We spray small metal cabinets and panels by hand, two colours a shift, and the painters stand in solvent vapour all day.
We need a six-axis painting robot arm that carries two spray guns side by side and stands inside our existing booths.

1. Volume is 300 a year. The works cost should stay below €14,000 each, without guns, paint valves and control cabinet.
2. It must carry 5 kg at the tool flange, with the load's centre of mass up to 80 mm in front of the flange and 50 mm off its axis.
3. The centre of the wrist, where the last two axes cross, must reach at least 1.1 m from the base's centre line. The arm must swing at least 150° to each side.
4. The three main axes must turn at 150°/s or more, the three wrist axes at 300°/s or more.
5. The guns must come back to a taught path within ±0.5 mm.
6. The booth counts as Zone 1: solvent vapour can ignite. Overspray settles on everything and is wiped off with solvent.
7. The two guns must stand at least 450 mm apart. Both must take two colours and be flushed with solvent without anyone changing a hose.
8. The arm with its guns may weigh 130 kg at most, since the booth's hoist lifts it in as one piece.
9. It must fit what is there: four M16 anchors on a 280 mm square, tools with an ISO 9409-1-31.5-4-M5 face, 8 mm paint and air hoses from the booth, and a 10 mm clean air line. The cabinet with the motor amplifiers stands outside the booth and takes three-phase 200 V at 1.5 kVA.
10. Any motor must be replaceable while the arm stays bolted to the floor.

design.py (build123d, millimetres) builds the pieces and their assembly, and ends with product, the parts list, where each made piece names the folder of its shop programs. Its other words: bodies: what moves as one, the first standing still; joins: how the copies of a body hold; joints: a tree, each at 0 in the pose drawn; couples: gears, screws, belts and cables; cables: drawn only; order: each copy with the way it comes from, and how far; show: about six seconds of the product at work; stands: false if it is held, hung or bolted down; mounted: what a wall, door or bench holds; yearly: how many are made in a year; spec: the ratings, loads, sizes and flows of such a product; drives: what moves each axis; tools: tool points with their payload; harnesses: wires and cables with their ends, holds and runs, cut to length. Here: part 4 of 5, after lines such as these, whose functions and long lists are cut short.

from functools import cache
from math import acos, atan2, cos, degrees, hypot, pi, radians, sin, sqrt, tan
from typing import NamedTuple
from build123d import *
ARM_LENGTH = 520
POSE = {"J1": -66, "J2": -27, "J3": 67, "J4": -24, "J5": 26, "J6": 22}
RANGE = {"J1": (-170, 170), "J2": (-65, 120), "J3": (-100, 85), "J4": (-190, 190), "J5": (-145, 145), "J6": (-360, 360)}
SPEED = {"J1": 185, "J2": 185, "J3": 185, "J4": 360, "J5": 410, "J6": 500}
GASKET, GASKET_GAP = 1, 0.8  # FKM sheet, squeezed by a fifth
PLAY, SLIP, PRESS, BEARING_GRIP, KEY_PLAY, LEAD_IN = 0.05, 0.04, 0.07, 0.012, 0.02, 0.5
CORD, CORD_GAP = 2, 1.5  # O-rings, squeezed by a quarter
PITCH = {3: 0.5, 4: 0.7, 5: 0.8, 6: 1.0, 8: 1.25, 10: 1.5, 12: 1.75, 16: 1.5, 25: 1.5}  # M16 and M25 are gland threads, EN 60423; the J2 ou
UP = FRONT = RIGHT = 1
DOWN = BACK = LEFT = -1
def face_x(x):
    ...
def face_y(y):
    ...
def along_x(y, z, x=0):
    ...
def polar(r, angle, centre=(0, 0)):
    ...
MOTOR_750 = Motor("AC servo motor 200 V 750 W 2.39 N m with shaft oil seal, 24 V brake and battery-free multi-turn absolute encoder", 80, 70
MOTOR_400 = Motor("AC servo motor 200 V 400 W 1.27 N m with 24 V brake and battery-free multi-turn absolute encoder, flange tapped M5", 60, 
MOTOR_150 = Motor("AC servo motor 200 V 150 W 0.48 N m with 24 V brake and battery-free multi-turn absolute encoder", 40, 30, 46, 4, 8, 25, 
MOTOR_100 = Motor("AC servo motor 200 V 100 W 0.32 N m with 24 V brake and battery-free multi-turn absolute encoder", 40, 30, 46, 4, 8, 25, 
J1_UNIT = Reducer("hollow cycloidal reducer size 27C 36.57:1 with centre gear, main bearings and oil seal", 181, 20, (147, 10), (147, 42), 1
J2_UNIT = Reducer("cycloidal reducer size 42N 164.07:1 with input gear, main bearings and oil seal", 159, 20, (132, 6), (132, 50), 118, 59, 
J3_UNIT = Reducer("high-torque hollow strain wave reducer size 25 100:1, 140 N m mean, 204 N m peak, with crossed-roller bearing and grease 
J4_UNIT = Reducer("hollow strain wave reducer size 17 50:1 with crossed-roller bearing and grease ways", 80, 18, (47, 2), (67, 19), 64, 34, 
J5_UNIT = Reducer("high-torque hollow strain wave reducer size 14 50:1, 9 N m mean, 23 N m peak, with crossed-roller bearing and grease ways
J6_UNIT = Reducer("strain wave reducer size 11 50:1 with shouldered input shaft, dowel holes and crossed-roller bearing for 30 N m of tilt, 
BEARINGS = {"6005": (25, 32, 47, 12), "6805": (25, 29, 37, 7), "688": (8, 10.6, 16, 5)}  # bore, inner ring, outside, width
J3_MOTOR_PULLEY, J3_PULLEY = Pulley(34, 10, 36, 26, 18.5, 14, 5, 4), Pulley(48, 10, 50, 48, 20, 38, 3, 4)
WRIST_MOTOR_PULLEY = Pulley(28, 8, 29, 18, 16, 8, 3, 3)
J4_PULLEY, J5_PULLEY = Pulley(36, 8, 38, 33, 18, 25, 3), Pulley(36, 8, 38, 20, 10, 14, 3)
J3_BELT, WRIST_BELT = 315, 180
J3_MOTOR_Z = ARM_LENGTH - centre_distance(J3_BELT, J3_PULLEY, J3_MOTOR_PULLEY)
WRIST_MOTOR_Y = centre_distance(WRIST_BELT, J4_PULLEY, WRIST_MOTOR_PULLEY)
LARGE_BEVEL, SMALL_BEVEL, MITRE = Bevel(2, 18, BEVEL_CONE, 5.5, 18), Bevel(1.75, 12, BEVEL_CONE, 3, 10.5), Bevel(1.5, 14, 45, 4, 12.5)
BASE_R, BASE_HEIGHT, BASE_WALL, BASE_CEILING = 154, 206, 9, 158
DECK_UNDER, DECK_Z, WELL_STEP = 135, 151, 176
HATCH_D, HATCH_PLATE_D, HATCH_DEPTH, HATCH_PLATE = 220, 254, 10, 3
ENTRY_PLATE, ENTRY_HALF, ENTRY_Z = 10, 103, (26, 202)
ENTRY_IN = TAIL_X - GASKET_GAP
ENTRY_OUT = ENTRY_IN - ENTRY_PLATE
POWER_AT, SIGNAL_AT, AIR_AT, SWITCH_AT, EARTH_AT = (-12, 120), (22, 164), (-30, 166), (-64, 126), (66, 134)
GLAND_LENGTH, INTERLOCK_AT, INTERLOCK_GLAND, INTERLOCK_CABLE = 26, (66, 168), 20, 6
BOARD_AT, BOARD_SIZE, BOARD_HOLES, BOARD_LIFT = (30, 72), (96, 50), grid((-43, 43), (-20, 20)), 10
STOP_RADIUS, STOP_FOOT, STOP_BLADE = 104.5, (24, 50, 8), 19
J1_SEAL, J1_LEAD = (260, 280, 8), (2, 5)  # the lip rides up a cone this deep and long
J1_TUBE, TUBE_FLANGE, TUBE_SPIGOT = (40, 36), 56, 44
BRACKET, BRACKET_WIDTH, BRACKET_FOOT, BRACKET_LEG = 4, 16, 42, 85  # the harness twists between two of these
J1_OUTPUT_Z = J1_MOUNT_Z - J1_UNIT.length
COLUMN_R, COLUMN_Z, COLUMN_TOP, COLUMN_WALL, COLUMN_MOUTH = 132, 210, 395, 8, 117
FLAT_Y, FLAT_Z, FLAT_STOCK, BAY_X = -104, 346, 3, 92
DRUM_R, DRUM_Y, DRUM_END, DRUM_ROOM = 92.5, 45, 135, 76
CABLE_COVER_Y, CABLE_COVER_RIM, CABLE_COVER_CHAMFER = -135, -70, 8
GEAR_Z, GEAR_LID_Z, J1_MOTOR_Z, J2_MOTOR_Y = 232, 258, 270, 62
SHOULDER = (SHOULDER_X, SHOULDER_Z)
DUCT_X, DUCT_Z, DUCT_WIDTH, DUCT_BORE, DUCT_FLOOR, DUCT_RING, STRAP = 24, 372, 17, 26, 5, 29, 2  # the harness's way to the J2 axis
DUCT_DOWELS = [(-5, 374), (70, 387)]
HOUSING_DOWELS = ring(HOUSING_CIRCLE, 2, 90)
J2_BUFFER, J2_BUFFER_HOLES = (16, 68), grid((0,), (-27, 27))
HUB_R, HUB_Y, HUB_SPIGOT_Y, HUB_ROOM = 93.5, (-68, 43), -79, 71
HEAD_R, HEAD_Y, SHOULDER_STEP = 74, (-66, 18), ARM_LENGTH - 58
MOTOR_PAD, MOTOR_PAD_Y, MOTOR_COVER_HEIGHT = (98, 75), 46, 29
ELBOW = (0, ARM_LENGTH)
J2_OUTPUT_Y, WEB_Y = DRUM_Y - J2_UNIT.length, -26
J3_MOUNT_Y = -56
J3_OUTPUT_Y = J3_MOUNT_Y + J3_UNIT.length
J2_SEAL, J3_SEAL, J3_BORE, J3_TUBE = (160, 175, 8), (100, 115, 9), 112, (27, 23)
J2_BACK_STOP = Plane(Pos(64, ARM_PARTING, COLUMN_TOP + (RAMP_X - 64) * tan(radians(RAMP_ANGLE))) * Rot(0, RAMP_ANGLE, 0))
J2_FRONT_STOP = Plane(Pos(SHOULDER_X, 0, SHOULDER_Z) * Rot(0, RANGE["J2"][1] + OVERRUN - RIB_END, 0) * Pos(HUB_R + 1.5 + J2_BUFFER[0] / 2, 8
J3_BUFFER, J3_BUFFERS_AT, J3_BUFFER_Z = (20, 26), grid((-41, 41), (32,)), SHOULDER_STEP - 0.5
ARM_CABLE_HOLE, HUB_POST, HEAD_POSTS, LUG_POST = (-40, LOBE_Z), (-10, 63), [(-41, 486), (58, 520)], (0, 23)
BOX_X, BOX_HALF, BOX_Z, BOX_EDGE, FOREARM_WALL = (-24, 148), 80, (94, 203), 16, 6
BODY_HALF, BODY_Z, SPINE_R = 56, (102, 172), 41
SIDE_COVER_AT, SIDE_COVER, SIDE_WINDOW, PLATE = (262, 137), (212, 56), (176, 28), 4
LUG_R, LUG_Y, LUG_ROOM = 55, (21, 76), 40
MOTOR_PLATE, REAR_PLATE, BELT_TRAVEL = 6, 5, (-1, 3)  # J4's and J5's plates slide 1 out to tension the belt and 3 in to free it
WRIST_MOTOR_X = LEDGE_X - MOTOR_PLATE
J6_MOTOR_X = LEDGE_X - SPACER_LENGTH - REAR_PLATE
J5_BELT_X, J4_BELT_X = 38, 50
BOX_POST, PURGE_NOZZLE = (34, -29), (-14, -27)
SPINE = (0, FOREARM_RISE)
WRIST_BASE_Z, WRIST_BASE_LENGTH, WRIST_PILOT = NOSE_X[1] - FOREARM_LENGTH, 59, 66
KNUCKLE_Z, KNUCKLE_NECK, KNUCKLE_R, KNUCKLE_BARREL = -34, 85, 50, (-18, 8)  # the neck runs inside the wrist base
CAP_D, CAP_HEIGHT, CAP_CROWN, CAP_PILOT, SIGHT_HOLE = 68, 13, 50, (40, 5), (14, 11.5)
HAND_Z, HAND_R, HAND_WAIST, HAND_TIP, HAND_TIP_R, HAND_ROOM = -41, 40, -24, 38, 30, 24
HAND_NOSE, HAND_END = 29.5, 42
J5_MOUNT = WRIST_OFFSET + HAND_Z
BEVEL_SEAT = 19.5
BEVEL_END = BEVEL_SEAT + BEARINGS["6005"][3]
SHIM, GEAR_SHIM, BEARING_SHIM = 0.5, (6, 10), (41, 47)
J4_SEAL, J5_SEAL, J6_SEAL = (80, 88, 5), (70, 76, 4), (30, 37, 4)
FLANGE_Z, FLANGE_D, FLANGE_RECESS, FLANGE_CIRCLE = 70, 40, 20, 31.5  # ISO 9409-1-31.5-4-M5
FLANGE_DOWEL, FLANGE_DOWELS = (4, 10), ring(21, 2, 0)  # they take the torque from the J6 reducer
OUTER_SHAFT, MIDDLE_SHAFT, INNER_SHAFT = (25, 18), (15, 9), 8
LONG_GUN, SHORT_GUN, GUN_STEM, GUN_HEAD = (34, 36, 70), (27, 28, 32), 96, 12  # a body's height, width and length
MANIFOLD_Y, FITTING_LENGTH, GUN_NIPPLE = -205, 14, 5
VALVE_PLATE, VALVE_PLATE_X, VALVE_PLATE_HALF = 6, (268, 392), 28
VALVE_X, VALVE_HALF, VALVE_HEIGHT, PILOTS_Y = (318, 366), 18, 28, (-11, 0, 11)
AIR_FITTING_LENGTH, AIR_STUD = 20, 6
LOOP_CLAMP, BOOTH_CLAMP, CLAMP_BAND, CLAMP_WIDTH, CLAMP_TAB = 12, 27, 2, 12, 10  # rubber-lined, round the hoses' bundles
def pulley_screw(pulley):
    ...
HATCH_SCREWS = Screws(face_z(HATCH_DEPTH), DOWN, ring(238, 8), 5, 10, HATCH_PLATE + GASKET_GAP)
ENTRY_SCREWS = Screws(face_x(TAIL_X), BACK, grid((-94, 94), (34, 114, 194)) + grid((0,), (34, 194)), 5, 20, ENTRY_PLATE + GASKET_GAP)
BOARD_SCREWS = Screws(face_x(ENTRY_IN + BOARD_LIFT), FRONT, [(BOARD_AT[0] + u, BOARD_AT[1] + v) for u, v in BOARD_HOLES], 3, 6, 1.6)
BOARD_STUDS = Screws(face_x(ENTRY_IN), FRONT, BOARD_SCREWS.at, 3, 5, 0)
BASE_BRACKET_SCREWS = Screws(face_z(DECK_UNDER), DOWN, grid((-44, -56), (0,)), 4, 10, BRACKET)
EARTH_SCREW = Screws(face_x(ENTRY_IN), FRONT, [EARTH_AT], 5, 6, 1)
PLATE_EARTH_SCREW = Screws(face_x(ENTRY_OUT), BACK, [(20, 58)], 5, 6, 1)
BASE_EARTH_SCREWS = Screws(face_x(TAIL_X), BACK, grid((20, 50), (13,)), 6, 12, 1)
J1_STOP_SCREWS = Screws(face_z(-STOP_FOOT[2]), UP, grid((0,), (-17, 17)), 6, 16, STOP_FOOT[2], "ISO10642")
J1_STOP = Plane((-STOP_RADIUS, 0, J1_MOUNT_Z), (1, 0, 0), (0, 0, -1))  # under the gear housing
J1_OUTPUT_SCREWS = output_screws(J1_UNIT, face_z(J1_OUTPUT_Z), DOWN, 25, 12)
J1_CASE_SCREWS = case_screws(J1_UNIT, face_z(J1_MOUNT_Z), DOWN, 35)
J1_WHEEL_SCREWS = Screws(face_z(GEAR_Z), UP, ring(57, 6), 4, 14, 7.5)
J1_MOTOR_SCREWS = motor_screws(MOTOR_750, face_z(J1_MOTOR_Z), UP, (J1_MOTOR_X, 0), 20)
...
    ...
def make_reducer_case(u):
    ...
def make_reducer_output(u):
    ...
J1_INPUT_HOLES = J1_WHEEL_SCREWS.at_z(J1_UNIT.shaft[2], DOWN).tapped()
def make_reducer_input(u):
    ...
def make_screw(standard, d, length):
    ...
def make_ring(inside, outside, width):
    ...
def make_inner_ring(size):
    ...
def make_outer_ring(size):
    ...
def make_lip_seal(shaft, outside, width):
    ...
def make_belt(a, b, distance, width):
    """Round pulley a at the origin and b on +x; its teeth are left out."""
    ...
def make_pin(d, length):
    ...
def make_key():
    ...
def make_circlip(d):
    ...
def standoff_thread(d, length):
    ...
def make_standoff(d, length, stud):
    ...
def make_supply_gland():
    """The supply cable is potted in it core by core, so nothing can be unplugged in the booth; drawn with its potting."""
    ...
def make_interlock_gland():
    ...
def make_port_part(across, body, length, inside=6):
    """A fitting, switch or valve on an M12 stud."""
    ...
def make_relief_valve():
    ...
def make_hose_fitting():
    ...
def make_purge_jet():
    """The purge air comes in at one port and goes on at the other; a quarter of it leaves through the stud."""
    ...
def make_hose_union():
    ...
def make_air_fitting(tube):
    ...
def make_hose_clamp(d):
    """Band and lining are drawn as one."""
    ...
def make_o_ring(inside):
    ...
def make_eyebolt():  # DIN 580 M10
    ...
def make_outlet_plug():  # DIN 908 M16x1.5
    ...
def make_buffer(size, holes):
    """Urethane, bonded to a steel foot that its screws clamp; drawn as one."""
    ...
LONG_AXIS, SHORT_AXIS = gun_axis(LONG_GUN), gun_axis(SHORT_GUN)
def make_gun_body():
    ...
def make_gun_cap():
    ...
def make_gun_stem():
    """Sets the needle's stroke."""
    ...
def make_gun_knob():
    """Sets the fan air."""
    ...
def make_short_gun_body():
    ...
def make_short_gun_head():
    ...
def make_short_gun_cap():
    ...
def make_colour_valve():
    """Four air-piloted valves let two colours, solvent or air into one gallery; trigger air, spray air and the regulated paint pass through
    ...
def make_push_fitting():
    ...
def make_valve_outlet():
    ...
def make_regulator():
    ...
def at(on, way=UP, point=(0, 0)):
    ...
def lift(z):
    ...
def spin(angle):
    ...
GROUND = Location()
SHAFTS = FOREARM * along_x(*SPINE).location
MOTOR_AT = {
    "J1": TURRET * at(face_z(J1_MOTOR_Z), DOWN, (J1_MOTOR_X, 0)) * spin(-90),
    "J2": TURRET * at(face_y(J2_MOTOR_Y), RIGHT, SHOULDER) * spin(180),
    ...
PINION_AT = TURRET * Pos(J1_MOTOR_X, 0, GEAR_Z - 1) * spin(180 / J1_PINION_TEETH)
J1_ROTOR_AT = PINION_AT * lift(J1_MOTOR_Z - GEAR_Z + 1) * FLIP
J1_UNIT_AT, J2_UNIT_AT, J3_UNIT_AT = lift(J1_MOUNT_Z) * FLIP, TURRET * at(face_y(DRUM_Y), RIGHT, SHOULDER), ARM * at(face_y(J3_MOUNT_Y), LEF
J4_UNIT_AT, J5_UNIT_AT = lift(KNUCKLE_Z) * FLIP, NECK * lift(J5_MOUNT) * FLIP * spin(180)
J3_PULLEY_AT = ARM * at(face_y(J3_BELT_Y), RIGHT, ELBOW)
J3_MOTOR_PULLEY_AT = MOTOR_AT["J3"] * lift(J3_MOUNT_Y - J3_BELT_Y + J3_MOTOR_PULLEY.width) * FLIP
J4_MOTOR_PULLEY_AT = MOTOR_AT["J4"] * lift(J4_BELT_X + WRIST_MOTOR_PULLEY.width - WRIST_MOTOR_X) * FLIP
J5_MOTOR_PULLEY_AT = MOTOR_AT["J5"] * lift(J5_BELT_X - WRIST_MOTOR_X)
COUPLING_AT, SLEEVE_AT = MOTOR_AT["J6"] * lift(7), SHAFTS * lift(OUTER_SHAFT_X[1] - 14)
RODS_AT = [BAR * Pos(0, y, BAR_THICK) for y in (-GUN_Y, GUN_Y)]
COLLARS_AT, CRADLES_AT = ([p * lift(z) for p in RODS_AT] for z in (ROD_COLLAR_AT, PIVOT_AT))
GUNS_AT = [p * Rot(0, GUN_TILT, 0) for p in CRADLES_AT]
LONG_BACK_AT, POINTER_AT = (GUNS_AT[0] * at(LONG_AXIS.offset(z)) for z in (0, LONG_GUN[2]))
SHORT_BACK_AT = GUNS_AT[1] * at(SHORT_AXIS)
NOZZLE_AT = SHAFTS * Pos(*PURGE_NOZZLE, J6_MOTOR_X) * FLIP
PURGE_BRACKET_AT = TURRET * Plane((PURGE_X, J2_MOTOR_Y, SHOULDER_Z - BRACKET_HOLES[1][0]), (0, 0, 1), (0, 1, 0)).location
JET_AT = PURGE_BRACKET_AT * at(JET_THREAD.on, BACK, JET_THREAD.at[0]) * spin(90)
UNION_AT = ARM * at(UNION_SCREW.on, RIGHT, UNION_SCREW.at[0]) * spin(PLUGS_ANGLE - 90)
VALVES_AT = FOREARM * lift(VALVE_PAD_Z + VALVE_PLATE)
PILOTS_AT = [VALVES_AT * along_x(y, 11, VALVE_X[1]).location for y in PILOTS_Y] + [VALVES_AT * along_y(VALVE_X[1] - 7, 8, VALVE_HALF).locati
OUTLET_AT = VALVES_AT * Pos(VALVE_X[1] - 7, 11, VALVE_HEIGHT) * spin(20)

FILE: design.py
LINE_OUTLETS_AT = [VALVES_AT * along_x(y, 22, VALVE_X[1]).location for y in (-6, 6)]  # trigger air and paint
J1_STOP_AT = TURRET * J1_STOP.location
MANIFOLD_AT = BAR * Pos(0, MANIFOLD_Y)
BOOTH_CLAMPS_AT = [FOREARM * at(BOOTH_CLAMP_SCREWS.on, LEFT, p) for p in BOOTH_CLAMP_SCREWS.at]
LOOP_CLAMPS_AT = [frame * at(s.on, s.way, s.at[0]) * spin(angle)
                  for frame, s, angle in ((NOSE * lift(WRIST_BASE_Z), WRIST_CLAMP_SCREW, 180), (HAND, HAND_CLAMP_SCREW, 0), (BAR, BAR_CLAMP_SCREW, 170))]
FITTINGS_AT = [MANIFOLD_AT * at(port.on, port.way, p) for port in MANIFOLD_PORTS for p in port.at]
TOP_JOINT, DRUM_JOINT = TURRET * lift(COLUMN_TOP), TURRET * at(face_y(DRUM_END), LEFT, SHOULDER)
BELT_JOINT, MOTOR_JOINT = ARM * at(face_y(HEAD_Y[0]), RIGHT, ELBOW), ARM * at(face_y(MOTOR_PAD_Y), LEFT, (0, J3_MOTOR_Z)) * spin(180)
REAR_JOINT, LUG_JOINT = FOREARM * at(face_x(BOX_X[0]), BACK, SPINE) * spin(180), FOREARM * at(face_y(LUG_Y[1]), LEFT)
SIDE_JOINTS = [FOREARM * at(face_y(-way * BODY_HALF), way, SIDE_COVER_AT) for way in (RIGHT, LEFT)]
HATCH_JOINT = lift(HATCH_DEPTH) * FLIP
ON_GASKET, IN_GAP = lift(GASKET_GAP), lift((GASKET_GAP - GASKET) / 2)

# Every screwed joint: its body, its frame and its screws.
FASTENINGS = {
    "hatch": ("base", GROUND, HATCH_SCREWS), "entry": ("base", GROUND, ENTRY_SCREWS),
    "board": ("base", GROUND, BOARD_SCREWS), "base bracket": ("base", GROUND, BASE_BRACKET_SCREWS),
    "earth": ("base", GROUND, EARTH_SCREW), "plate earth": ("base", GROUND, PLATE_EARTH_SCREW), "base earth": ("base", GROUND, BASE_EARTH_SCREWS),
    "J1 output": ("base", GROUND, J1_OUTPUT_SCREWS), "J1 inlet": ("base", GROUND, J1_INLET),
    "turret stop": ("turret", J1_STOP_AT, J1_STOP_SCREWS),
    "J1 case": ("turret", TURRET, J1_CASE_SCREWS), "centre gear": ("J1 input", TURRET, J1_WHEEL_SCREWS), "pinion": ("J1 rotor", PINION_AT, PINION_SCREW),
    "J1 motor": ("turret", TURRET, J1_MOTOR_SCREWS), "housing": ("turret", TURRET, HOUSING_SCREWS), "turret bracket": ("turret", TURRET, TURRET_BRACKET_SCREWS),
    "J1 plug": ("turret", TURRET, J1_PLUG), "top cover": ("turret", TURRET, TOP_COVER_SCREWS), "cable cover": ("turret", TURRET, CABLE_COVER_SCREWS), "cover tail": ("turret", TURRET, TAIL_SCREW),
    "duct strap": ("turret", TURRET, DUCT_STRAP_SCREWS), "J2 case": ("turret", TURRET, J2_CASE_SCREWS), "duct": ("turret", TURRET, DUCT_SCREWS),
    "J2 back stop": ("turret", TURRET, J2_STOP_SCREWS[0]), "J2 front stop": ("turret", TURRET, J2_STOP_SCREWS[1]),
    "J3 stops": ("upper arm", ARM, J3_STOP_SCREWS),
    "J2 motor": ("turret", TURRET, J2_MOTOR_SCREWS), "J2 draw": ("J2 rotor", TURRET, J2_DRAW_SCREW), "J2 plug": ("turret", TURRET, J2_PLUG),
    "drum cover": ("turret", TURRET, DRUM_COVER_SCREWS), "purge bracket": ("turret", TURRET, PURGE_BRACKET_SCREWS), "union": ("upper arm", ARM, UNION_SCREW),
    "J2 output": ("upper arm", ARM, J2_OUTPUT_SCREWS), "J3 case": ("upper arm", ARM, J3_CASE_SCREWS), "J3 motor": ("upper arm", ARM, J3_MOTOR_SCREWS),
    "belt cover": ("upper arm", ARM, BELT_COVER_SCREWS), "motor cover": ("upper arm", ARM, MOTOR_COVER_SCREWS),
    "J3 pulley": ("J3 input", J3_PULLEY_AT, pulley_screw(J3_PULLEY)), "J3 motor pulley": ("J3 rotor", J3_MOTOR_PULLEY_AT, pulley_screw(J3_MOTOR_PULLEY)),
    "J3 output": ("forearm", FOREARM, J3_OUTPUT_SCREWS), "lid": ("forearm", FOREARM, LID_SCREWS), "right side": ("forearm", FOREARM, RIGHT_SIDE_SCREWS),
    "left side": ("forearm", FOREARM, LEFT_SIDE_SCREWS), "rear cover": ("forearm", FOREARM, REAR_COVER_SCREWS), "motor plate": ("forearm", FOREARM, MOTOR_PLATE_SCREWS),
    "J4 motor": ("forearm", FOREARM, J4_MOTOR_SCREWS), "J5 motor": ("forearm", FOREARM, J5_MOTOR_SCREWS), "J6 motor": ("forearm", FOREARM, J6_MOTOR_SCREWS),
    "J6 plate": ("forearm", FOREARM, J6_PLATE_SCREWS), "wrist base": ("forearm", FOREARM, WRIST_BASE_SCREWS), "valve earth": ("forearm", FOREARM, VALVE_EARTH_SCREW),
    "J4 output": ("forearm", NOSE, J4_OUTPUT_SCREWS), "valve plate": ("forearm", FOREARM, VALVE_PLATE_SCREWS), "valves": ("forearm", FOREARM, VALVE_SCREWS),
    "J4 motor pulley": ("J4 rotor", J4_MOTOR_PULLEY_AT, pulley_screw(WRIST_MOTOR_PULLEY)), "J5 motor pulley": ("J5 rotor", J5_MOTOR_PULLEY_AT, pulley_screw(WRIST_MOTOR_PULLEY)),
    "coupling": ("J6 rotor", COUPLING_AT, COUPLING_SCREW), "sleeve": ("J4 input", SLEEVE_AT, SLEEVE_SCREWS),
    "J4 case": ("knuckle", KNUCKLE, J4_CASE_SCREWS), "collar": ("knuckle", KNUCKLE, COLLAR_SCREWS), "cap": ("knuckle", KNUCKLE, CAP_SCREWS),
    "J5 output": ("knuckle", KNUCKLE, J5_OUTPUT_SCREWS),
    "J5 case": ("hand", HAND, J5_CASE_SCREWS), "J6 case": ("hand", HAND, J6_CASE_SCREWS),
    "flange": ("tool", TOOL, FLANGE_SCREWS), "adapter": ("tool", TOOL, ADAPTER_SCREWS), "bar": ("tool", BAR, BAR_SCREWS), "manifold": ("tool", BAR, MANIFOLD_SCREWS),
    "rods": ("tool", BAR, ROD_SCREWS), "bar earth": ("tool", BAR, BAR_EARTH_SCREW), "pointer": ("tool", POINTER_AT, POINTER_SCREW),
    "booth clamps": ("forearm", FOREARM, BOOTH_CLAMP_SCREWS), "bar clamp": ("tool", BAR, BAR_CLAMP_SCREW),
    "wrist clamp": ("forearm", NOSE * lift(WRIST_BASE_Z), WRIST_CLAMP_SCREW), "hand clamp": ("hand", HAND, HAND_CLAMP_SCREW),
    "J3 inlet": ("upper arm", ARM, J3_INLET), "J3 outlet": ("upper arm", ARM, J3_OUTLET), "J4 inlet": ("knuckle", KNUCKLE, J4_INLET), "J4 outlet": ("forearm", NOSE * lift(WRIST_BASE_Z), J4_OUTLET),
    "J5 inlet": ("hand", HAND, J5_INLET), "J5 outlet": ("knuckle", KNUCKLE, J5_OUTLET),
    **{f"{body} {end}": (body, frame, plug) for body, frame, plugs in (("knuckle", KNUCKLE, KNUCKLE_PLUGS), ("hand", HAND, HAND_PLUGS)) for end, plug in zip(("inlet", "outlet"), plugs)},
    **{f"{name} {k + 1}": ("tool", frames[k], s) for k in (0, 1) for name, frames, s in (("rod collar", COLLARS_AT, ROD_COLLAR_SCREW), ("pivot", RODS_AT, PIVOT_SCREW), ("gun", GUNS_AT, GUN_SCREWS))}}
SCREW_KINDS = {"ISO4762": "Cap screw", "ISO7380": "Button screw", "ISO10642": "Countersunk screw", "ISO4026": "Set screw"}


def screw_name(s):
    return f"{SCREW_KINDS[s.standard]} M{s.d}x{s.length}"


def placed_screws(standard, d, length):
    shape = make_screw(standard, d, length)
    return [frame * p * shape for _, frame, s in FASTENINGS.values() if (s.standard, s.d, s.length) == (standard, d, length) for p in s.places()]


def each(shape, places):
    return [p * shape for p in places]


if __name__ == "__main__":
    big_motors, wrist_motors = [MOTOR_AT[j] for j in ("J1", "J2")], [MOTOR_AT[j] for j in ("J5", "J6")]
    bevel_bearings = [KNUCKLE * lift(-BEVEL_SEAT) * FLIP, NECK * lift(BEVEL_SEAT)]
    shaft_bearings = [KNUCKLE * lift(-SMALL_BEVEL_HUB) * FLIP, NECK * lift(SMALL_BEVEL_HUB), HAND * lift(-MITRE_HUB) * FLIP]
    large_mesh, small_mesh, mitre_mesh = (FLIP * spin(180 / gear.teeth) for gear in (LARGE_BEVEL, SMALL_BEVEL, MITRE))
    gear_shims = [p * lift(-SMALL_BEVEL_HUB) for p in (KNUCKLE, NECK * FLIP)] + [p * lift(-MITRE_HUB) for p in (HAND, SNOUT * FLIP)]
    keys = [SHAFTS * Pos(OUTER_SHAFT[0] / 2, 0, KEY_ENDS["outer"]), SHAFTS * Pos(J5_PULLEY.bore / 2, 0, KEY_ENDS["middle"]), SHAFTS * spin(-90) * Pos(INNER_SHAFT / 2, 0, KEY_ENDS["inner"]),
            SHAFTS * Pos(OUTER_SHAFT[0] / 2, 0, KEY_ENDS["sleeve"]), NECK * Pos(J5_UNIT.shaft[1] / 2, 0, KEY_ENDS["quill"])]
    posts = [ARM * at(face_y(WEB_Y), RIGHT, HUB_POST), ARM * at(face_y(HEAD_Y[0]), RIGHT, HEAD_POSTS[0]), FOREARM * at(face_y(J3_OUTPUT_Y + 12), LEFT, LUG_POST),
             SHAFTS * Pos(*BOX_POST, J6_MOTOR_X + REAR_PLATE), ARM * at(face_y(HEAD_Y[0]), RIGHT, HEAD_POSTS[1])]
    assembly = Compound(children=[
        GROUND * make_base(),  # Base-1
        HATCH_JOINT * IN_GAP * make_hatch_gasket(),  # Hatch gasket-1
        HATCH_JOINT * ON_GASKET * make_hatch_plate(),  # Hatch plate-1
        at(face_x(ENTRY_IN)) * IN_GAP * make_entry_gasket(),  # Entry gasket-1
        at(face_x(ENTRY_OUT)) * make_entry_plate(),  # Entry plate-1
        *each(make_supply_gland(), [at(face_x(ENTRY_OUT), BACK, p) for p in (POWER_AT, SIGNAL_AT)]),  # Supply gland
        at(face_x(ENTRY_OUT), BACK, INTERLOCK_AT) * make_interlock_gland(),  # Interlock gland-1

        at(face_x(ENTRY_OUT), BACK, AIR_AT) * make_port_part(22, 18, 24, 3),  # Air inlet-1
        at(face_x(ENTRY_OUT), BACK, RELIEF_AT) * make_relief_valve(),  # Relief valve-1
        at(face_x(ENTRY_IN), FRONT, SWITCH_AT) * make_port_part(22, 21, 34),  # Pressure switch-1
        *each(make_standoff(3, BOARD_LIFT, BOARD_STUDS.length), BOARD_STUDS.places()),  # Board standoff
        at(face_x(ENTRY_IN + BOARD_LIFT), FRONT, BOARD_AT) * make_encoder_board(),  # Encoder board-1
        *each(make_cable_bracket(), [p * Pos(BASE_BRACKET_SCREWS.at[0][0] - BRACKET_HOLES[1][0], 0) for p in (lift(DECK_UNDER) * FLIP, TURRET * lift(GEAR_LID_Z) * spin(180))]),  # Cable bracket
        GROUND * make_swivel_tube(),  # Swivel tube-1
        lift(J1_OUTPUT_Z - 3 - CORD_GAP / 2) * make_o_ring(TUBE_SPIGOT),  # Tube O-ring-1
        lift(BASE_HEIGHT - 1 - J1_SEAL[2]) * make_lip_seal(*J1_SEAL),  # J1 seal-1
        Pos(STOP_RADIUS, 0) * make_stop_pin(),  # Stop pin-1
        J1_STOP_AT * make_j1_stop(),  # J1 stop-1
        J1_UNIT_AT * make_reducer_output(J1_UNIT),  # J1 reducer carrier-1
        TURRET * J1_UNIT_AT * make_reducer_case(J1_UNIT),  # J1 reducer case-1
        TURRET * J1_UNIT_AT * make_reducer_input(J1_UNIT),  # J1 reducer input-1
        TURRET * lift(GEAR_Z) * make_centre_gear(),  # Centre gear-1
        PINION_AT * make_pinion(),  # Pinion-1
        TURRET * make_gear_housing(),  # Gear housing-1
        TURRET * lift(GEAR_LID_Z) * FLIP * make_lip_seal(J1_TUBE[0], 52, 7),  # Tube seal-1
        *each(make_pin(6, 20), [TURRET * Pos(*p, COLUMN_Z - 12) for p in HOUSING_DOWELS]),  # Housing dowel
        *each(make_motor_stator(MOTOR_750), big_motors),  # 750 W stator
        *each(make_motor_rotor(MOTOR_750), [J1_ROTOR_AT, MOTOR_AT["J2"]]),  # 750 W rotor
        *each(make_motor_brake(MOTOR_750), big_motors),  # 750 W brake
        *each(make_motor_encoder(MOTOR_750), big_motors),  # 750 W encoder
        TURRET * make_turret(),  # Turret-1
        *each(make_eyebolt(), [TURRET * p for p in EYEBOLT_STUDS.places()]),  # Eyebolt
        TOP_JOINT * IN_GAP * make_top_gasket(),  # Top gasket-1
        TOP_JOINT * ON_GASKET * make_top_cover(),  # Top cover-1
        PURGE_BRACKET_AT * make_purge_bracket(),  # Purge bracket-1
        JET_AT * make_purge_jet(),  # Purge jet-1
        DRUM_JOINT * IN_GAP * make_drum_gasket(),  # Drum gasket-1
        DRUM_JOINT * ON_GASKET * make_drum_cover(),  # Drum cover-1
        *each(make_pin(6, 18), [TURRET * at(face_y(FLAT_Y + 10), RIGHT, p) for p in DUCT_DOWELS]),  # Duct dowel
        TURRET * at(face_y(FLAT_Y + CORD_GAP / 2), RIGHT, (DUCT_X, DUCT_Z)) * make_o_ring(DUCT_RING),  # Duct O-ring-1
        TURRET * make_cable_duct(),  # Cable duct-1
        TURRET * at(DUCT_STRAP_SCREWS.on) * make_duct_strap(),  # Duct strap-1
        TURRET * at(face_y(DUCT_RIM)) * IN_GAP * make_duct_gasket(),  # Duct gasket-1
        TURRET * make_cable_cover(),  # Cable cover-1
        TURRET * at(face_y(CABLE_COVER_RIM), RIGHT, SHOULDER) * make_lip_seal(*J2_SEAL),  # J2 seal-1
        *each(make_buffer(J2_BUFFER, J2_BUFFER_HOLES), [TURRET * at(s.on) for s in J2_STOP_SCREWS]),  # J2 buffer
        J2_UNIT_AT * make_reducer_case(J2_UNIT),  # J2 reducer case-1
        J2_UNIT_AT * spin(180) * make_reducer_input(J2_UNIT),  # J2 reducer input-1
        ARM * at(face_y(DRUM_Y)) * make_reducer_output(J2_UNIT),  # J2 reducer carrier-1
        ARM * make_upper_arm(),  # Upper arm-1
        ARM * at(face_y(HUB_Y[0])) * make_j2_track(),  # J2 track-1
        ARM * J2_OUTLET.places()[0] * make_outlet_plug(),  # Outlet plug-1
        *each(make_standoff(4, 40, 6), posts),  # Tie post
        *each(make_buffer(J3_BUFFER, [(0, 0)]), [ARM * Pos(*p, J3_BUFFER_Z) for p in J3_BUFFERS_AT]),  # J3 buffer
        MOTOR_AT["J3"] * make_motor_stator(MOTOR_400),  # 400 W stator-1
        MOTOR_AT["J3"] * make_motor_rotor(MOTOR_400),  # 400 W rotor-1
        MOTOR_AT["J3"] * make_motor_brake(MOTOR_400),  # 400 W brake-1
        MOTOR_AT["J3"] * make_motor_encoder(MOTOR_400),  # 400 W encoder-1
        MOTOR_JOINT * IN_GAP * make_motor_gasket(),  # Motor gasket-1
        MOTOR_JOINT * ON_GASKET * make_motor_cover(),  # Motor cover-1
        J3_MOTOR_PULLEY_AT * make_elbow_motor_pulley(),  # Elbow motor pulley-1
        J3_PULLEY_AT * make_elbow_pulley(),  # Elbow pulley-1
        J3_PULLEY_AT * lift(0.5) * spin(-90) * make_belt(J3_PULLEY, J3_MOTOR_PULLEY, ARM_LENGTH - J3_MOTOR_Z, 9),  # Elbow belt-1
        UNION_AT * make_hose_union(),  # Hose union-1
        BELT_JOINT * IN_GAP * make_belt_gasket(),  # Belt gasket-1
        BELT_JOINT * ON_GASKET * make_belt_cover(),  # Belt cover-1
        J3_UNIT_AT * make_reducer_case(J3_UNIT),  # J3 reducer case-1
        J3_UNIT_AT * make_reducer_input(J3_UNIT),  # J3 reducer input-1
        FOREARM * at(face_y(J3_MOUNT_Y), LEFT) * make_reducer_output(J3_UNIT),  # J3 reducer carrier-1
        ARM * at(face_y(HEAD_Y[1] - 1), RIGHT, ELBOW) * make_lip_seal(*J3_SEAL),  # J3 seal-1
        FOREARM * make_forearm(),  # Forearm-1
        FOREARM * at(face_y(LUG_Y[0])) * make_j3_track(),  # J3 track-1
        FOREARM * at(face_y(J3_OUTPUT_Y - 82), LEFT) * make_elbow_tube(),  # Elbow tube-1
        LUG_JOINT * IN_GAP * make_lid_gasket(),  # Lid gasket-1
        LUG_JOINT * ON_GASKET * make_elbow_lid(),  # Elbow lid-1
        *each(make_side_gasket(), [p * IN_GAP for p in SIDE_JOINTS]),  # Side gasket
        *each(make_side_cover(), [p * ON_GASKET for p in SIDE_JOINTS]),  # Side cover
        REAR_JOINT * IN_GAP * make_rear_gasket(),  # Rear gasket-1
        REAR_JOINT * ON_GASKET * make_rear_cover(),  # Rear cover-1
        *each(make_motor_plate(), [SHAFTS * lift(WRIST_MOTOR_X) * spin(angle) for angle in (180, 0)]),  # Motor plate
        *each(make_motor_standoff(), [FOREARM * at(J6_PLATE_SCREWS.on, BACK, p) for p in J6_PLATE_SCREWS.at]),  # Motor standoff
        SHAFTS * lift(J6_MOTOR_X) * make_rear_motor_plate(),  # Rear motor plate-1
        *each(make_hose_fitting(), [NOZZLE_AT, *[p for k, p in enumerate(FITTINGS_AT) if k % 3 != 1]]),  # Hose fitting
        FITTINGS_AT[1] * make_air_fitting(8),  # Air fitting-1
        *each(make_air_fitting(6), FITTINGS_AT[4::3]),  # Gun air fitting
        MOTOR_AT["J4"] * make_motor_stator(MOTOR_150),  # 150 W stator-1
        MOTOR_AT["J4"] * make_motor_rotor(MOTOR_150),  # 150 W rotor-1
        MOTOR_AT["J4"] * make_motor_brake(MOTOR_150),  # 150 W brake-1
        MOTOR_AT["J4"] * make_motor_encoder(MOTOR_150),  # 150 W encoder-1
        *each(make_motor_stator(MOTOR_100), wrist_motors),  # 100 W stator
        *each(make_motor_rotor(MOTOR_100), wrist_motors),  # 100 W rotor
        *each(make_motor_brake(MOTOR_100), wrist_motors),  # 100 W brake
        *each(make_motor_encoder(MOTOR_100), wrist_motors),  # 100 W encoder
        *each(make_wrist_motor_pulley(), [J4_MOTOR_PULLEY_AT, J5_MOTOR_PULLEY_AT]),  # Wrist motor pulley
        *each(make_belt(J4_PULLEY, WRIST_MOTOR_PULLEY, WRIST_MOTOR_Y, 6), [SHAFTS * lift(J4_BELT_X + 1) * spin(180), SHAFTS * lift(J5_BELT_X + 1)]),  # Wrist belt
        SHAFTS * lift(J4_BELT_X) * make_outer_pulley(),  # Outer pulley-1
        SHAFTS * lift(J5_BELT_X + J5_PULLEY.width) * FLIP * make_middle_pulley(),  # Middle pulley-1
        COUPLING_AT * make_coupling(),  # Coupling-1
        *each(make_key(), keys),  # Key
        *each(make_circlip(25), [SHAFTS * lift(x + 0.05) for x in OUTER_CLIPS_X]),  # Outer circlip
        SHAFTS * lift(MIDDLE_CLIP_X + 0.05) * make_circlip(14),  # Middle circlip-1
        SHAFTS * lift(OUTER_BEARING_X) * make_inner_ring("6805"),  # 6805 inner ring-1
        SHAFTS * lift(OUTER_BEARING_X) * make_outer_ring("6805"),  # 6805 outer ring-1
        SHAFTS * lift(BUSH_X[0]) * make_ring(MIDDLE_SHAFT[0] + 0.08, BUSH_D + PRESS, BUSH_X[1] - BUSH_X[0]),  # Shaft bush-1
        SHAFTS * make_outer_shaft(),  # Outer shaft-1
        SHAFTS * make_middle_shaft(),  # Middle shaft-1
        SHAFTS * spin(-90) * make_inner_shaft(),  # Inner shaft-1
        SHAFTS * lift(GUIDE_X) * make_ring(INNER_SHAFT + 0.03, GUIDE_D + 0.04, GUIDE_LENGTH),  # Shaft guide-1
        SLEEVE_AT * make_shaft_sleeve(),  # Shaft sleeve-1
        NOSE * lift(WRIST_BASE_Z) * make_wrist_base(),  # Wrist base-1
        NOSE * lift(KNUCKLE_Z - 1.5) * FLIP * make_lip_seal(*J4_SEAL),  # J4 seal-1
        NOSE * J4_UNIT_AT * spin(90) * make_reducer_output(J4_UNIT),  # J4 reducer carrier-1
        NOSE * J4_UNIT_AT * spin(180) * make_reducer_input(J4_UNIT),  # J4 reducer input-1
        KNUCKLE * J4_UNIT_AT * make_reducer_case(J4_UNIT),  # J4 reducer case-1
        KNUCKLE * make_knuckle(),  # Knuckle-1
        KNUCKLE * at(CAP_SCREWS.on) * lift(-CORD_GAP / 2) * make_o_ring(CAP_PILOT[0]),  # Cap O-ring-1
        KNUCKLE * at(CAP_SCREWS.on) * make_knuckle_cap(),  # Knuckle cap-1
        *each(make_inner_ring("6005"), bevel_bearings),  # 6005 inner ring
        *each(make_outer_ring("6005"), bevel_bearings),  # 6005 outer ring
        *each(make_inner_ring("688"), shaft_bearings),  # 688 inner ring
        *each(make_outer_ring("688"), shaft_bearings),  # 688 outer ring
        *each(make_large_bevel(), [KNUCKLE, NECK * large_mesh]),  # Large bevel
        *each(make_small_bevel(), [KNUCKLE, NECK * small_mesh]),  # Small bevel
        *each(make_mitre_gear(), [HAND, SNOUT * mitre_mesh]),  # Mitre gear
        *each(make_ring(GEAR_SHIM[0] + 0.1, GEAR_SHIM[1], SHIM), gear_shims),  # Gear shim
        *each(make_ring(BEARING_SHIM[0], BEARING_SHIM[1] - 0.1, SHIM), [p * lift(z) for p in (KNUCKLE * FLIP, NECK) for z in (SHIM_SEAT, BEVEL_END)]),  # Bearing shim
        NECK * make_bearing_spacer(),  # Bearing spacer-1
        NECK * make_quill(),  # Quill-1
        NECK * make_cross_shaft(),  # Cross shaft-1
        NECK * make_wrist_collar(),  # Wrist collar-1
        NECK * lift(J5_MOUNT - 1.5) * FLIP * make_lip_seal(*J5_SEAL),  # J5 seal-1
        J5_UNIT_AT * spin(180) * make_reducer_output(J5_UNIT),  # J5 reducer carrier-1
        J5_UNIT_AT * make_reducer_input(J5_UNIT),  # J5 reducer input-1
        HAND * lift(HAND_Z) * FLIP * make_reducer_case(J5_UNIT),  # J5 reducer case-1
        HAND * make_hand(),  # Hand-1
        SNOUT * lift(HAND_END) * make_reducer_case(J6_UNIT),  # J6 reducer case-1
        SNOUT * lift(HAND_END) * make_reducer_input(J6_UNIT),  # J6 reducer input-1
        TOOL * lift(HAND_END) * make_reducer_output(J6_UNIT),  # J6 reducer carrier-1
        SNOUT * make_end_ring(),  # End ring-1
        SNOUT * lift(END_RING_TOP - 0.5) * FLIP * make_lip_seal(*J6_SEAL),  # J6 seal-1
        TOOL * make_tool_flange(),  # Tool flange-1
        *each(make_pin(*FLANGE_DOWEL), [TOOL * Pos(*p, FLANGE_FOOT - FLANGE_DOWEL[1] / 2) for p in FLANGE_DOWELS]),  # Flange dowel
        TOOL * Pos(*FLANGE_PIN[0], FLANGE_Z - 5) * make_pin(5, 10),  # Flange pin-1
        TOOL * make_tool_adapter(),  # Tool adapter-1
        BAR * make_gun_bar(),  # Gun bar-1
        MANIFOLD_AT * make_manifold(),  # Manifold-1
        *each(make_gun_rod(), RODS_AT),  # Gun rod
        *each(make_rod_collar(), COLLARS_AT),  # Rod collar
        *each(make_gun_bracket(), CRADLES_AT),  # Gun bracket
        GUNS_AT[0] * make_gun_body(),  # Gun body-1
        POINTER_AT * make_gun_cap(),  # Gun air cap-1
        LONG_BACK_AT * make_gun_stem(),  # Gun stem-1
        GUNS_AT[0] * at(GUN_SCREWS.on, RIGHT, (LONG_AXIS.origin.X - 4, 10)) * make_gun_knob(),  # Gun knob-1
        POINTER_AT * make_pointer_ring(),  # Pointer ring-1
        *each(make_pointer_rod(), [POINTER_AT * at(axis) for axis in POINTER_AXES]),  # Pointer rod
        GUNS_AT[1] * make_short_gun_body(),  # Short gun body-1
        SHORT_BACK_AT * lift(SHORT_GUN[2]) * make_short_gun_head(),  # Short gun head-1
        SHORT_BACK_AT * lift(SHORT_GUN[2] + GUN_HEAD) * make_short_gun_cap(),  # Short gun air cap-1
        VALVES_AT * lift(-VALVE_PLATE) * make_valve_plate(),  # Valve plate-1
        VALVES_AT * make_colour_valve(),  # Colour valve-1
        *each(make_push_fitting(), PILOTS_AT),  # Pilot fitting
        *each(make_push_fitting(), LINE_OUTLETS_AT),  # Outlet fitting
        OUTLET_AT * make_valve_outlet(),  # Valve outlet-1
        VALVES_AT * make_regulator(),  # Paint regulator-1
        *each(make_hose_clamp(LOOP_CLAMP), LOOP_CLAMPS_AT),  # Loop clamp
        *each(make_hose_clamp(BOOTH_CLAMP), BOOTH_CLAMPS_AT),  # Booth hose clamp
        *placed_screws("ISO10642", 4, 10),  # Countersunk screw M4x10
        *placed_screws("ISO10642", 4, 12),  # Countersunk screw M4x12
        *placed_screws("ISO10642", 4, 16),  # Countersunk screw M4x16
        *placed_screws("ISO10642", 6, 16),  # Countersunk screw M6x16
        *placed_screws("ISO4026", 3, 5),  # Set screw M3x5
        *placed_screws("ISO4026", 4, 5),  # Set screw M4x5
        *placed_screws("ISO4026", 4, 6),  # Set screw M4x6
        *placed_screws("ISO4026", 5, 5),  # Set screw M5x5
        *placed_screws("ISO4026", 6, 6),  # Set screw M6x6
        *placed_screws("ISO4762", 3, 6),  # Cap screw M3x6
        *placed_screws("ISO4762", 3, 10),  # Cap screw M3x10
        *placed_screws("ISO4762", 3, 16),  # Cap screw M3x16
        *placed_screws("ISO4762", 3, 20),  # Cap screw M3x20
        *placed_screws("ISO4762", 3, 25),  # Cap screw M3x25
        *placed_screws("ISO4762", 4, 6),  # Cap screw M4x6
        *placed_screws("ISO4762", 4, 10),  # Cap screw M4x10
        *placed_screws("ISO4762", 4, 12),  # Cap screw M4x12
        *placed_screws("ISO4762", 4, 14),  # Cap screw M4x14
        *placed_screws("ISO4762", 4, 16),  # Cap screw M4x16
        *placed_screws("ISO4762", 4, 25),  # Cap screw M4x25
        *placed_screws("ISO4762", 4, 30),  # Cap screw M4x30
        *placed_screws("ISO4762", 4, 50),  # Cap screw M4x50
        *placed_screws("ISO4762", 5, 6),  # Cap screw M5x6
        *placed_screws("ISO4762", 5, 10),  # Cap screw M5x10
        *placed_screws("ISO4762", 5, 14),  # Cap screw M5x14
        *placed_screws("ISO4762", 5, 16),  # Cap screw M5x16
        *placed_screws("ISO4762", 5, 20),  # Cap screw M5x20
        *placed_screws("ISO4762", 5, 25),  # Cap screw M5x25
        *placed_screws("ISO4762", 6, 12),  # Cap screw M6x12
        *placed_screws("ISO4762", 6, 16),  # Cap screw M6x16
        *placed_screws("ISO4762", 6, 20),  # Cap screw M6x20
        *placed_screws("ISO4762", 6, 25),  # Cap screw M6x25
        *placed_screws("ISO4762", 6, 30),  # Cap screw M6x30
        *placed_screws("ISO4762", 6, 35),  # Cap screw M6x35
        *placed_screws("ISO4762", 8, 16),  # Cap screw M8x16
        *placed_screws("ISO4762", 8, 20),  # Cap screw M8x20
        *placed_screws("ISO4762", 8, 35),  # Cap screw M8x35
        *placed_screws("ISO4762", 10, 25),  # Cap screw M10x25
        *placed_screws("ISO7380", 3, 6),  # Button screw M3x6
        *placed_screws("ISO7380", 5, 10),  # Button screw M5x10
    ])


# ================================================================ product
def point(frame, *p):
    return [round(v, 3) for v in (frame * Pos(*p)).position]


def way(frame, *v):
    return [round(c, 6) for c in (frame * Pos(*v)).position - frame.position]


def screws(*names):
    """The copies of the named screwed joints."""
    count, found = {}, {}
    for name, (_, _, s) in FASTENINGS.items():
        first = count.get(screw_name(s), 0)
        count[screw_name(s)] = first + len(s.at)
        found[name] = [f"{screw_name(s)}-{first + k + 1}" for k in range(len(s.at))]
    return [copy for name in names for copy in found[name]]


def copies(text):
    """A list of copies; a name without a number is the first."""
    return [name if name.rpartition("-")[2].isdigit() or name[0] == "@" else name + "-1" for name in text.split(", ")]


def female(*holes):
    return [{"male": False, "d": h.tap, "pitch": PITCH[h.tap], "from": point(at(h.on, h.way, p), 0, 0, 0), "to": point(at(h.on, h.way, p), 0, 0, -h.tap_depth)} for h in holes for p in h.at]


def male(d, length):
    return [{"male": True, "d": d, "pitch": PITCH[d], "from": [0, 0, 0], "to": [0, 0, -length]}]


def made(names, material, finish):
    return {name: {"folder": name.lower().replace(" ", "_"), "material": material, "finish": finish} for name in names.split(", ")}


def bought(name, material, finish, grams, **more):
    return {"bought": name, "material": material, "finish": finish, "grams": grams, **more}


GREY, WHITE = "#c6c8cb paint", "#e6e7ea paint"
MOTORS = {"J1": ("750 W", 1, MOTOR_750), "J2": ("750 W", 2, MOTOR_750), "J3": ("400 W", 1, MOTOR_400), "J4": ("150 W", 1, MOTOR_150), "J5": ("100 W", 1, MOTOR_100), "J6": ("100 W", 2, MOTOR_100)}
UNITS = {"J1": J1_UNIT, "J2": J2_UNIT, "J3": J3_UNIT, "J4": J4_UNIT, "J5": J5_UNIT, "J6": J6_UNIT}
SEALS = {"J1": J1_SEAL, "J2": J2_SEAL, "J3": J3_SEAL, "J4": J4_SEAL, "J5": J5_SEAL, "J6": J6_SEAL, "Tube": (J1_TUBE[0], 52, 7)}
GUN = "automatic air spray gun, 1.2 mm nozzle, with its own fan-air valve and a long needle adjuster"
COMPACT_GUN = "compact automatic air spray gun, 0.8 mm nozzle"
VALVE = "colour change valve, four inlets, air piloted, with three through ways and fittings"

pieces = {
    **made("Base, Gear housing", "cast iron", GREY),
    # The foundry delivers the A356 castings in T6: solution treated, quenched and aged before they are machined
    **made("Turret, Top cover, Drum cover, Cable duct, Cable cover, Upper arm, Belt cover, Motor cover, Forearm, Rear cover, Wrist base, Knuckle", "aluminium A356", GREY),
    **made("Hand", "aluminium A356", WHITE),
    **made("Wrist collar", "aluminium 6061-T6", WHITE),
    **made("Knuckle cap", "aluminium 6061-T6", GREY),
    **made("Gun bracket", "aluminium 5052-H32", WHITE),
    **made("Side cover, Elbow lid", "aluminium 5052-H32", GREY),
    **made("Hatch plate, Entry plate", "mild steel S235", GREY),
    **made("Rear motor plate, Duct strap", "mild steel S235", "zinc steel"),
    **made("Cable bracket, Purge bracket, Stop pin", "structural steel S355", "zinc steel"),
    **made("Hatch gasket, Entry gasket, Top gasket, Drum gasket, Duct gasket, Belt gasket, Motor gasket, Lid gasket, Side gasket, Rear gasket", "rubber FKM", "black rubber"),
    **made("Centre gear, Pinion, Large bevel, Small bevel, Mitre gear", "case-hardening steel 16MnCr5", "steel"),
    **made("Inner shaft, Cross shaft, Quill", "alloy steel 42CrMo4", "steel"),
    **made("J1 stop", "alloy steel 42CrMo4", "blackened steel"),
    **made("J2 track, J3 track", "stainless steel 420", "stainless steel"),
    **made("Outer shaft, Middle shaft", "steel C45", "steel"),
    **made("Shaft sleeve, Coupling, Motor standoff, Swivel tube, Pointer rod", "steel C45", "blackened steel"),
    **made("End ring, Tool flange", "steel C45", "brass"),  # yellow zinc plate
    **made("Elbow motor pulley, Elbow pulley, Wrist motor pulley, Outer pulley, Middle pulley, Gun bar", "aluminium 7075-T6", "aluminium"),
    **made("Bearing spacer, Elbow tube, Motor plate, Valve plate, Manifold, Gun rod, Pointer ring", "aluminium 6061-T6", "aluminium"),
    **made("Tool adapter", "aluminium 6061-T6", "brass"),  # anodised yellow
    **made("Rod collar", "aluminium 6061-T6", "#7fe0b0 paint"),
    **made("Encoder board", "FR4", "green plastic"),
    **{screw_name(s): {"bought": f"{s.standard} M{s.d}x{s.length}", "finish": GREY if (s.standard, s.d) == ("ISO10642", 4) else "zinc steel"}  # the covers' flush heads are painted over
       for _, _, s in FASTENINGS.values()},
    **{f"{size} {ring_name} ring": {"bought": f"BEARING {size}"} for size in BEARINGS for ring_name in ("inner", "outer")},  # sealed (2RS): they keep the bevels' grease out of the shafts
    **{f"{name} seal": bought("rotary lip seal FKM {}x{}x{}".format(*size), "rubber FKM", "black rubber", round(size[0] * size[2] / 25)) for name, size in SEALS.items()},
    "Housing dowel": {"bought": "ISO2338 6x20"}, "Duct dowel": {"bought": "ISO2338 6x18"}, "Flange pin": {"bought": "ISO2338 5x10"}, "Flange dowel": {"bought": "ISO2338 4x10"},
    **{f"{name} O-ring": {"bought": f"ORING {d}x{CORD}", "material": "rubber FKM"} for name, d in (("Tube", TUBE_SPIGOT), ("Duct", DUCT_RING), ("Cap", CAP_PILOT[0]))},
    "Eyebolt": bought("lifting eyebolt DIN 580 M10, 230 kg", "steel", GREY, 110, threads=male(EYEBOLT_STUDS.d, EYEBOLT_STUDS.length)),
    "Key": bought("parallel key DIN 6885 A 3x3x8", "steel", "steel", 0.5),  # on the inner shaft too, to match the key of the 100 W motor
    "Outer circlip": bought("circlip DIN 471 25x1.2", "spring steel", "blackened steel", 2, flexible=True),
    "Middle circlip": bought("circlip DIN 471 14x1", "spring steel", "blackened steel", 0.7, flexible=True),
    "Shaft bush": bought("sintered bronze bush 15x19x12", "sintered bronze", "bronze", 9),
    "Shaft guide": bought("sintered bronze bush 8x10x10", "sintered bronze", "bronze", 2),
    "Gear shim": bought("precision shim ring 6x10x0.5", "steel", "steel", 0.2),
    "Bearing shim": bought("precision shim ring 41x47x0.5", "steel", "steel", 1.6),  # one sets the gear, and one behind the bearing takes up what is left
    "Elbow belt": bought(f"high-torque toothed belt HTD {J3_BELT}-3M-9", "rubber CR", "black rubber", 7),
    "Wrist belt": bought(f"toothed belt HTD {WRIST_BELT}-3M-6", "rubber CR", "black rubber", 3),
    "J2 buffer": bought("urethane buffer block 68x16x10, 95 Shore A, on a steel foot", "TPU", "black rubber", 30),
    "J3 buffer": bought("urethane buffer block 26x20x10, 95 Shore A, on a steel foot", "TPU", "black rubber", 15),
    "Board standoff": bought("hexagon standoff M3x10, male-female", "brass", "brass", 2, threads=male(3, BOARD_STUDS.length) + female(standoff_thread(3, BOARD_LIFT))),
    "Tie post": bought("hexagon standoff M4x40, male-female", "steel", "zinc steel", 13, threads=male(4, 6) + female(standoff_thread(4, 40))),
    "Supply gland": bought("potted barrier cable gland M25x1.5, Ex db eb IIC Gb, with sealing ring and conduit nut", "aluminium", "black paint", 110, threads=male(25, ENTRY_PLATE + 6)),
    "Interlock gland": bought("cable gland M16x1.5, Ex eb IIC Gb, blue for an intrinsically safe circuit, with sealing ring", "PA6", "#5b9bd5 plastic", 9, threads=male(16, ENTRY_PLATE)),
    "Air inlet": bought("reducing bulkhead air fitting M12, 10 mm tube outside to 4 mm inside, with sealing ring", "brass", "chrome", 45, threads=male(12, ENTRY_PLATE + 1)),
    "Hose fitting": bought("push-in fitting M5 for 4 mm tube", "stainless steel", "stainless steel", 4, threads=male(5, PLATE)),
    "Purge jet": bought("swivelling push-in Y fitting M5 for two 4 mm tubes, with 0.9 mm orifice in its stud", "brass", "chrome", 9, threads=male(5, BRACKET)),
    "Hose union": bought("push-in straight union for 4 mm tube, with fixing lug", "PBT-GF30", "black plastic", 4),
    **{name: bought(f"rubber-lined clamp DIN 3016 {d}x{CLAMP_WIDTH}", "stainless steel", "stainless steel", grams) for name, d, grams in (("Loop clamp", LOOP_CLAMP, 8), ("Booth hose clamp", BOOTH_CLAMP, 14))},
    **{name: bought(f"push-in fitting M10 for {tube} mm tube, with inner hexagon", "stainless steel", "stainless steel", 14, threads=male(10, AIR_STUD)) for name, tube in (("Air fitting", 8), ("Gun air fitting", 6))},
    "Relief valve": bought("purge exhaust and relief valve M12 with sealing ring, 10 kPa, with flow contact 60 l/min, Ex ia IIC, 24 V 0.1 A", "stainless steel", "stainless steel", 50, threads=male(12, ENTRY_PLATE + 1)),
    "Pressure switch": bought("differential pressure switch M12 with sealing ring, 0.2 kPa, Ex ia IIC, 24 V 0.1 A", "PBT-GF30", "black plastic", 35, threads=male(12, ENTRY_PLATE + 1)),
    "Outlet plug": bought("screw plug DIN 908 M16x1.5 with sealing ring", "steel", "zinc steel", 24, threads=male(J2_OUTLET.d, J2_OUTLET.length)),
    "Gun body": bought(GUN, "aluminium", "#8d9bb0 paint", 260, threads=female(GUN_SCREWS.tapped())),
    "Gun air cap": bought(GUN, "brass", "brass", 45), "Gun stem": bought(GUN, "steel", "black paint", 20), "Gun knob": bought(GUN, "aluminium", "#2a6fc0 paint", 2),
    "Short gun body": bought(COMPACT_GUN, "aluminium", "#2a7fc8 paint", 90, threads=female(GUN_SCREWS.tapped())),
    "Short gun head": bought(COMPACT_GUN, "stainless steel", "#2c3550 paint", 35), "Short gun air cap": bought(COMPACT_GUN, "brass", "brass", 12),
    "Colour valve": bought(VALVE, "stainless steel", "stainless steel", 460, threads=female(VALVE_JOINT.at_z(0, DOWN).tapped())),
    "Pilot fitting": bought(VALVE, "acetal (POM)", "#1d46c8 plastic", 3), "Outlet fitting": bought(VALVE, "stainless steel", "stainless steel", 4), "Valve outlet": bought(VALVE, "brass", "brass", 38),
    "Paint regulator": bought("paint pressure regulator, set by hand, flushable", "stainless steel", "stainless steel", 105, threads=female(REGULATOR_JOINT.at_z(0, DOWN).tapped()))}
for size, _, m in MOTORS.values():
    for part_name, finish, grams in zip(("stator", "rotor", "brake", "encoder"), ("black paint", "steel", "dark grey paint", "black plastic"), m.grams):
        pieces[f"{size} {part_name}"] = bought(m.name, "steel", finish, grams)
for joint, u in UNITS.items():
    for part_name, finish, grams in zip(("case", "carrier", "input"), ("blackened steel", "steel", "steel"), u.grams):
        pieces[f"{joint} reducer {part_name}"] = bought(u.name, "steel", finish, grams)
    pieces[f"{joint} reducer carrier"]["threads"] = female(output_holes(u))
for name, holes in (("400 W stator", motor_holes(MOTOR_400)), ("750 W rotor", ROTOR_THREAD), ("J1 reducer input", J1_INPUT_HOLES)):
    pieces[name]["threads"] = female(holes)


def motor(joint, parts=("stator", "rotor", "brake", "encoder")):
    size, number, _ = MOTORS[joint]
    return ", ".join(f"{size} {p}-{number}" for p in parts)


def motor_case(joint):
    return motor(joint, ("stator", "brake", "encoder"))


def rotor(joint):
    return motor(joint, ("rotor",))


def unit(joint):
    return ", ".join(f"{joint} reducer {p}" for p in ("case", "carrier", "input"))


def bearing(size, number=1):
    return f"{size} inner ring-{number}, {size} outer ring-{number}"


GUN_PARTS = {1: "Gun body, Gun air cap, Gun stem, Gun knob", 2: "Short gun body, Short gun head, Short gun air cap"}
MANIFOLD_FITTINGS = copies("Hose fitting-2, Air fitting, Hose fitting-3, Hose fitting-4, Gun air fitting-1, Hose fitting-5, Hose fitting-6, Gun air fitting-2, Hose fitting-7")
VALVE_PARTS = "Colour valve, Pilot fitting-1, Pilot fitting-2, Pilot fitting-3, Pilot fitting-4, Outlet fitting-1, Outlet fitting-2, Valve outlet"
MEMBERS = {
    "base": "Base",
    "turret": f"Turret, Gear housing, J1 reducer case, Tube seal, Housing dowel-1, Housing dowel-2, J1 stop, Cable bracket-2, {motor_case('J1')}, {motor_case('J2')}, "
              "Top gasket, Top cover, Eyebolt-1, Eyebolt-2, Purge bracket, Purge jet, Drum gasket, Drum cover, J2 buffer-1, J2 buffer-2, J2 reducer case, "
              "Duct dowel-1, Duct dowel-2, Duct O-ring, Cable duct, Duct strap, Duct gasket, Cable cover, J2 seal",
    "J1 input": "J1 reducer input, Centre gear", "J1 rotor": f"{rotor('J1')}, Pinion", "J2 rotor": f"{rotor('J2')}, J2 reducer input",
    "upper arm": f"Upper arm, J2 track, Outlet plug, J2 reducer carrier, Tie post-1, Tie post-2, Tie post-5, Hose union, J3 buffer-1, J3 buffer-2, {motor_case('J3')}, Motor gasket, Motor cover, Elbow belt, Belt gasket, Belt cover, J3 reducer case, J3 seal",
    "J3 input": "J3 reducer input, Elbow pulley", "J3 rotor": f"{rotor('J3')}, Elbow motor pulley",
    "forearm": "Forearm, J3 track, J3 reducer carrier, Elbow tube, Tie post-3, Tie post-4, Hose fitting, Lid gasket, Elbow lid, Side gasket-1, Side gasket-2, Side cover-1, Side cover-2, Rear gasket, Rear cover, "
               f"Motor plate-1, Motor plate-2, Motor standoff-1, Motor standoff-2, Rear motor plate, {motor_case('J4')}, {motor_case('J5')}, {motor_case('J6')}, Wrist belt-1, Wrist belt-2, "
               f"6805 outer ring, Wrist base, J4 seal, J4 reducer carrier, Valve plate, {VALVE_PARTS}, Paint regulator, Loop clamp-1, Booth hose clamp-1, Booth hose clamp-2",
    "J4 input": "J4 reducer input, Shaft sleeve, Outer shaft, Shaft bush, 6805 inner ring, Outer pulley, Key-1, Key-4, Outer circlip-1, Outer circlip-2",
    "J4 rotor": f"{rotor('J4')}, Wrist motor pulley-1",
    "knuckle": "Knuckle, Knuckle cap, Cap O-ring, J4 reducer case, 6005 outer ring-1, 6005 outer ring-2, Bearing shim-1, Bearing shim-2, Bearing shim-3, Bearing shim-4, Bearing spacer, Wrist collar, J5 seal, J5 reducer carrier",
    "J5 input": "J5 reducer input, Quill, Key-5, Large bevel-2, 6005 inner ring-2, 688 outer ring-2, 688 outer ring-3",
    "J5 shaft": "Middle shaft, Shaft guide, Large bevel-1, 6005 inner ring-1, 688 outer ring-1, Middle pulley, Key-2, Middle circlip",
    "J5 rotor": f"{rotor('J5')}, Wrist motor pulley-2",
    "hand": "Hand, J5 reducer case, J6 reducer case, End ring, J6 seal, Loop clamp-2",
    "J6 input": "J6 reducer input, Mitre gear-2, Gear shim-4",
    "J6 shaft": "Cross shaft, Small bevel-2, Mitre gear-1, Gear shim-2, Gear shim-3, 688 inner ring-2, 688 inner ring-3",
    "J6 rotor": f"{rotor('J6')}, Coupling, Key-3, Inner shaft, Small bevel-1, Gear shim-1, 688 inner ring-1",
    "tool": f"Tool flange, J6 reducer carrier, Flange dowel-1, Flange dowel-2, Flange pin, Tool adapter, Gun bar, Loop clamp-3, Pointer ring, Pointer rod-1, Pointer rod-2, Manifold, {', '.join(MANIFOLD_FITTINGS)}, " + ", ".join(f"Gun rod-{k}, Rod collar-{k}, Gun bracket-{k}, {GUN_PARTS[k]}" for k in (1, 2))}
bodies = {body: copies(text) + screws(*[name for name, f in FASTENINGS.items() if f[0] == body]) for body, text in MEMBERS.items()}


def hinge(name, on, moves, frame, axis=(0, 0, 1)):
    joint = {"name": name, "type": "hinge", "on": on, "moves": moves, "at": point(frame, 0, 0, 0), "axis": way(frame, *axis)}
    return {**joint, "range": [end - POSE[name] for end in RANGE[name]]} if name in RANGE else joint


def spindle(name, on, frame):
    return hinge(name, on, name, frame)


def couple(follows, drive, pair, **how):
    return {"follows": follows, "drive": drive, "between": copies(pair), **how}


def geared(follows, joint, ratio):
    return couple(follows, joint, f"{joint} reducer input, {joint} reducer {'case' if joint in ('J1', 'J4', 'J5') else 'carrier'}", ratio=ratio, unit=True)


def drive(joint, rated, peak, **more):
    return {"joint": joint, "by": copies(motor(joint, ("stator", "rotor"))), "rated": rated, "peak": peak, "speed": SPEED[joint], "brake": True, **more}


def move(seconds, *angles):
    return {"move": {joint: angle - POSE[joint] for joint, angle in zip(POSE, angles)}, "seconds": seconds}


def put(text, frame=None, direction=(0, 0, 1), travel=40):
    return {"put": copies(text), "from": way(frame, *direction), "travel": travel} if frame else {"put": copies(text)}


SCREW_TRAVEL = {"J2 case": 190, "top cover": 50, "valve plate": 70}


def screw_in(name):
    _, frame, s = FASTENINGS[name]
    return {"put": screws(name), "from": way(frame * s.places()[0], 0, 0, 1), "travel": SCREW_TRAVEL.get(name, s.length + 10)}


def screw_round(name, hidden):
    """Screws in the grooves round a wrist housing."""
    _, frame, s = FASTENINGS[name]
    frame, names = frame * s.on.location, screws(name)
    straight = {**screw_in(name), "put": [copy for k, copy in enumerate(names) if k not in hidden], "travel": 60}
    return [straight, *[{"put": [names[k]], "path": [way(frame, 0, 0, s.length + 2), way(frame, *polar(50, angle), 0)]} for k, angle in hidden.items()]]


def group(name, *steps):
    return {"group": name, "steps": [screw_in(s) if isinstance(s, str) else s for s in steps]}


def looped(text):
    return {"put": copies(text), "in_place": "wound"}  # an endless belt: hung on the driven pulley, slipped over the slid-in motor's, then tensioned


ABOVE, BELOW, AHEAD, BEHIND, FROM_LEFT, FROM_RIGHT = (0, 0, 1), (0, 0, -1), (1, 0, 0), (-1, 0, 0), (0, 1, 0), (0, -1, 0)
order = group(  # machined faces of the purged housing that meet without a gasket take liquid sealant
    "robot",
    # swivel and turret
    group("swivel reducer", put(unit("J1")), put("Centre gear", TURRET), "centre gear"),
    group("swivel motor", put(motor("J1")), put("Pinion", TURRET, BELOW), "pinion"),
    group("turret", put("Gear housing"), put("J1 stop", TURRET, BELOW), "turret stop", put("Housing dowel-1, Housing dowel-2", TURRET), put("Tube seal", TURRET),
          put("@swivel reducer", TURRET, BELOW, 70), "J1 case", "J1 plug", put("@swivel motor", TURRET, ABOVE, 60), "J1 motor", put("Cable bracket-2", TURRET), "turret bracket",
          put("Turret", TURRET, ABOVE, 230), "housing", put("Eyebolt-1, Eyebolt-2", TURRET)),
    put("Base"), put("Cable bracket-1", GROUND, BELOW, 140), "base bracket", "J1 inlet", put("Stop pin", GROUND, ABOVE, 130),
    put("J1 seal", GROUND), put("Tube O-ring", GROUND, ABOVE, 70), put("Swivel tube", GROUND, ABOVE, 80), put("@turret", GROUND, ABOVE, 130), "J1 output",
    # shoulder and upper arm
    put("J2 buffer-1", TURRET * J2_BACK_STOP.location), "J2 back stop", put("J2 buffer-2", TURRET * J2_FRONT_STOP.location), "J2 front stop",
    put(unit("J2"), TURRET, FROM_RIGHT, 180), "J2 case", "J2 plug", put(motor("J2"), TURRET, FROM_LEFT, 130), "J2 motor", "J2 draw",
    put("Purge bracket", TURRET, FROM_LEFT, 160), "purge bracket", put("Purge jet", JET_AT, travel=20),
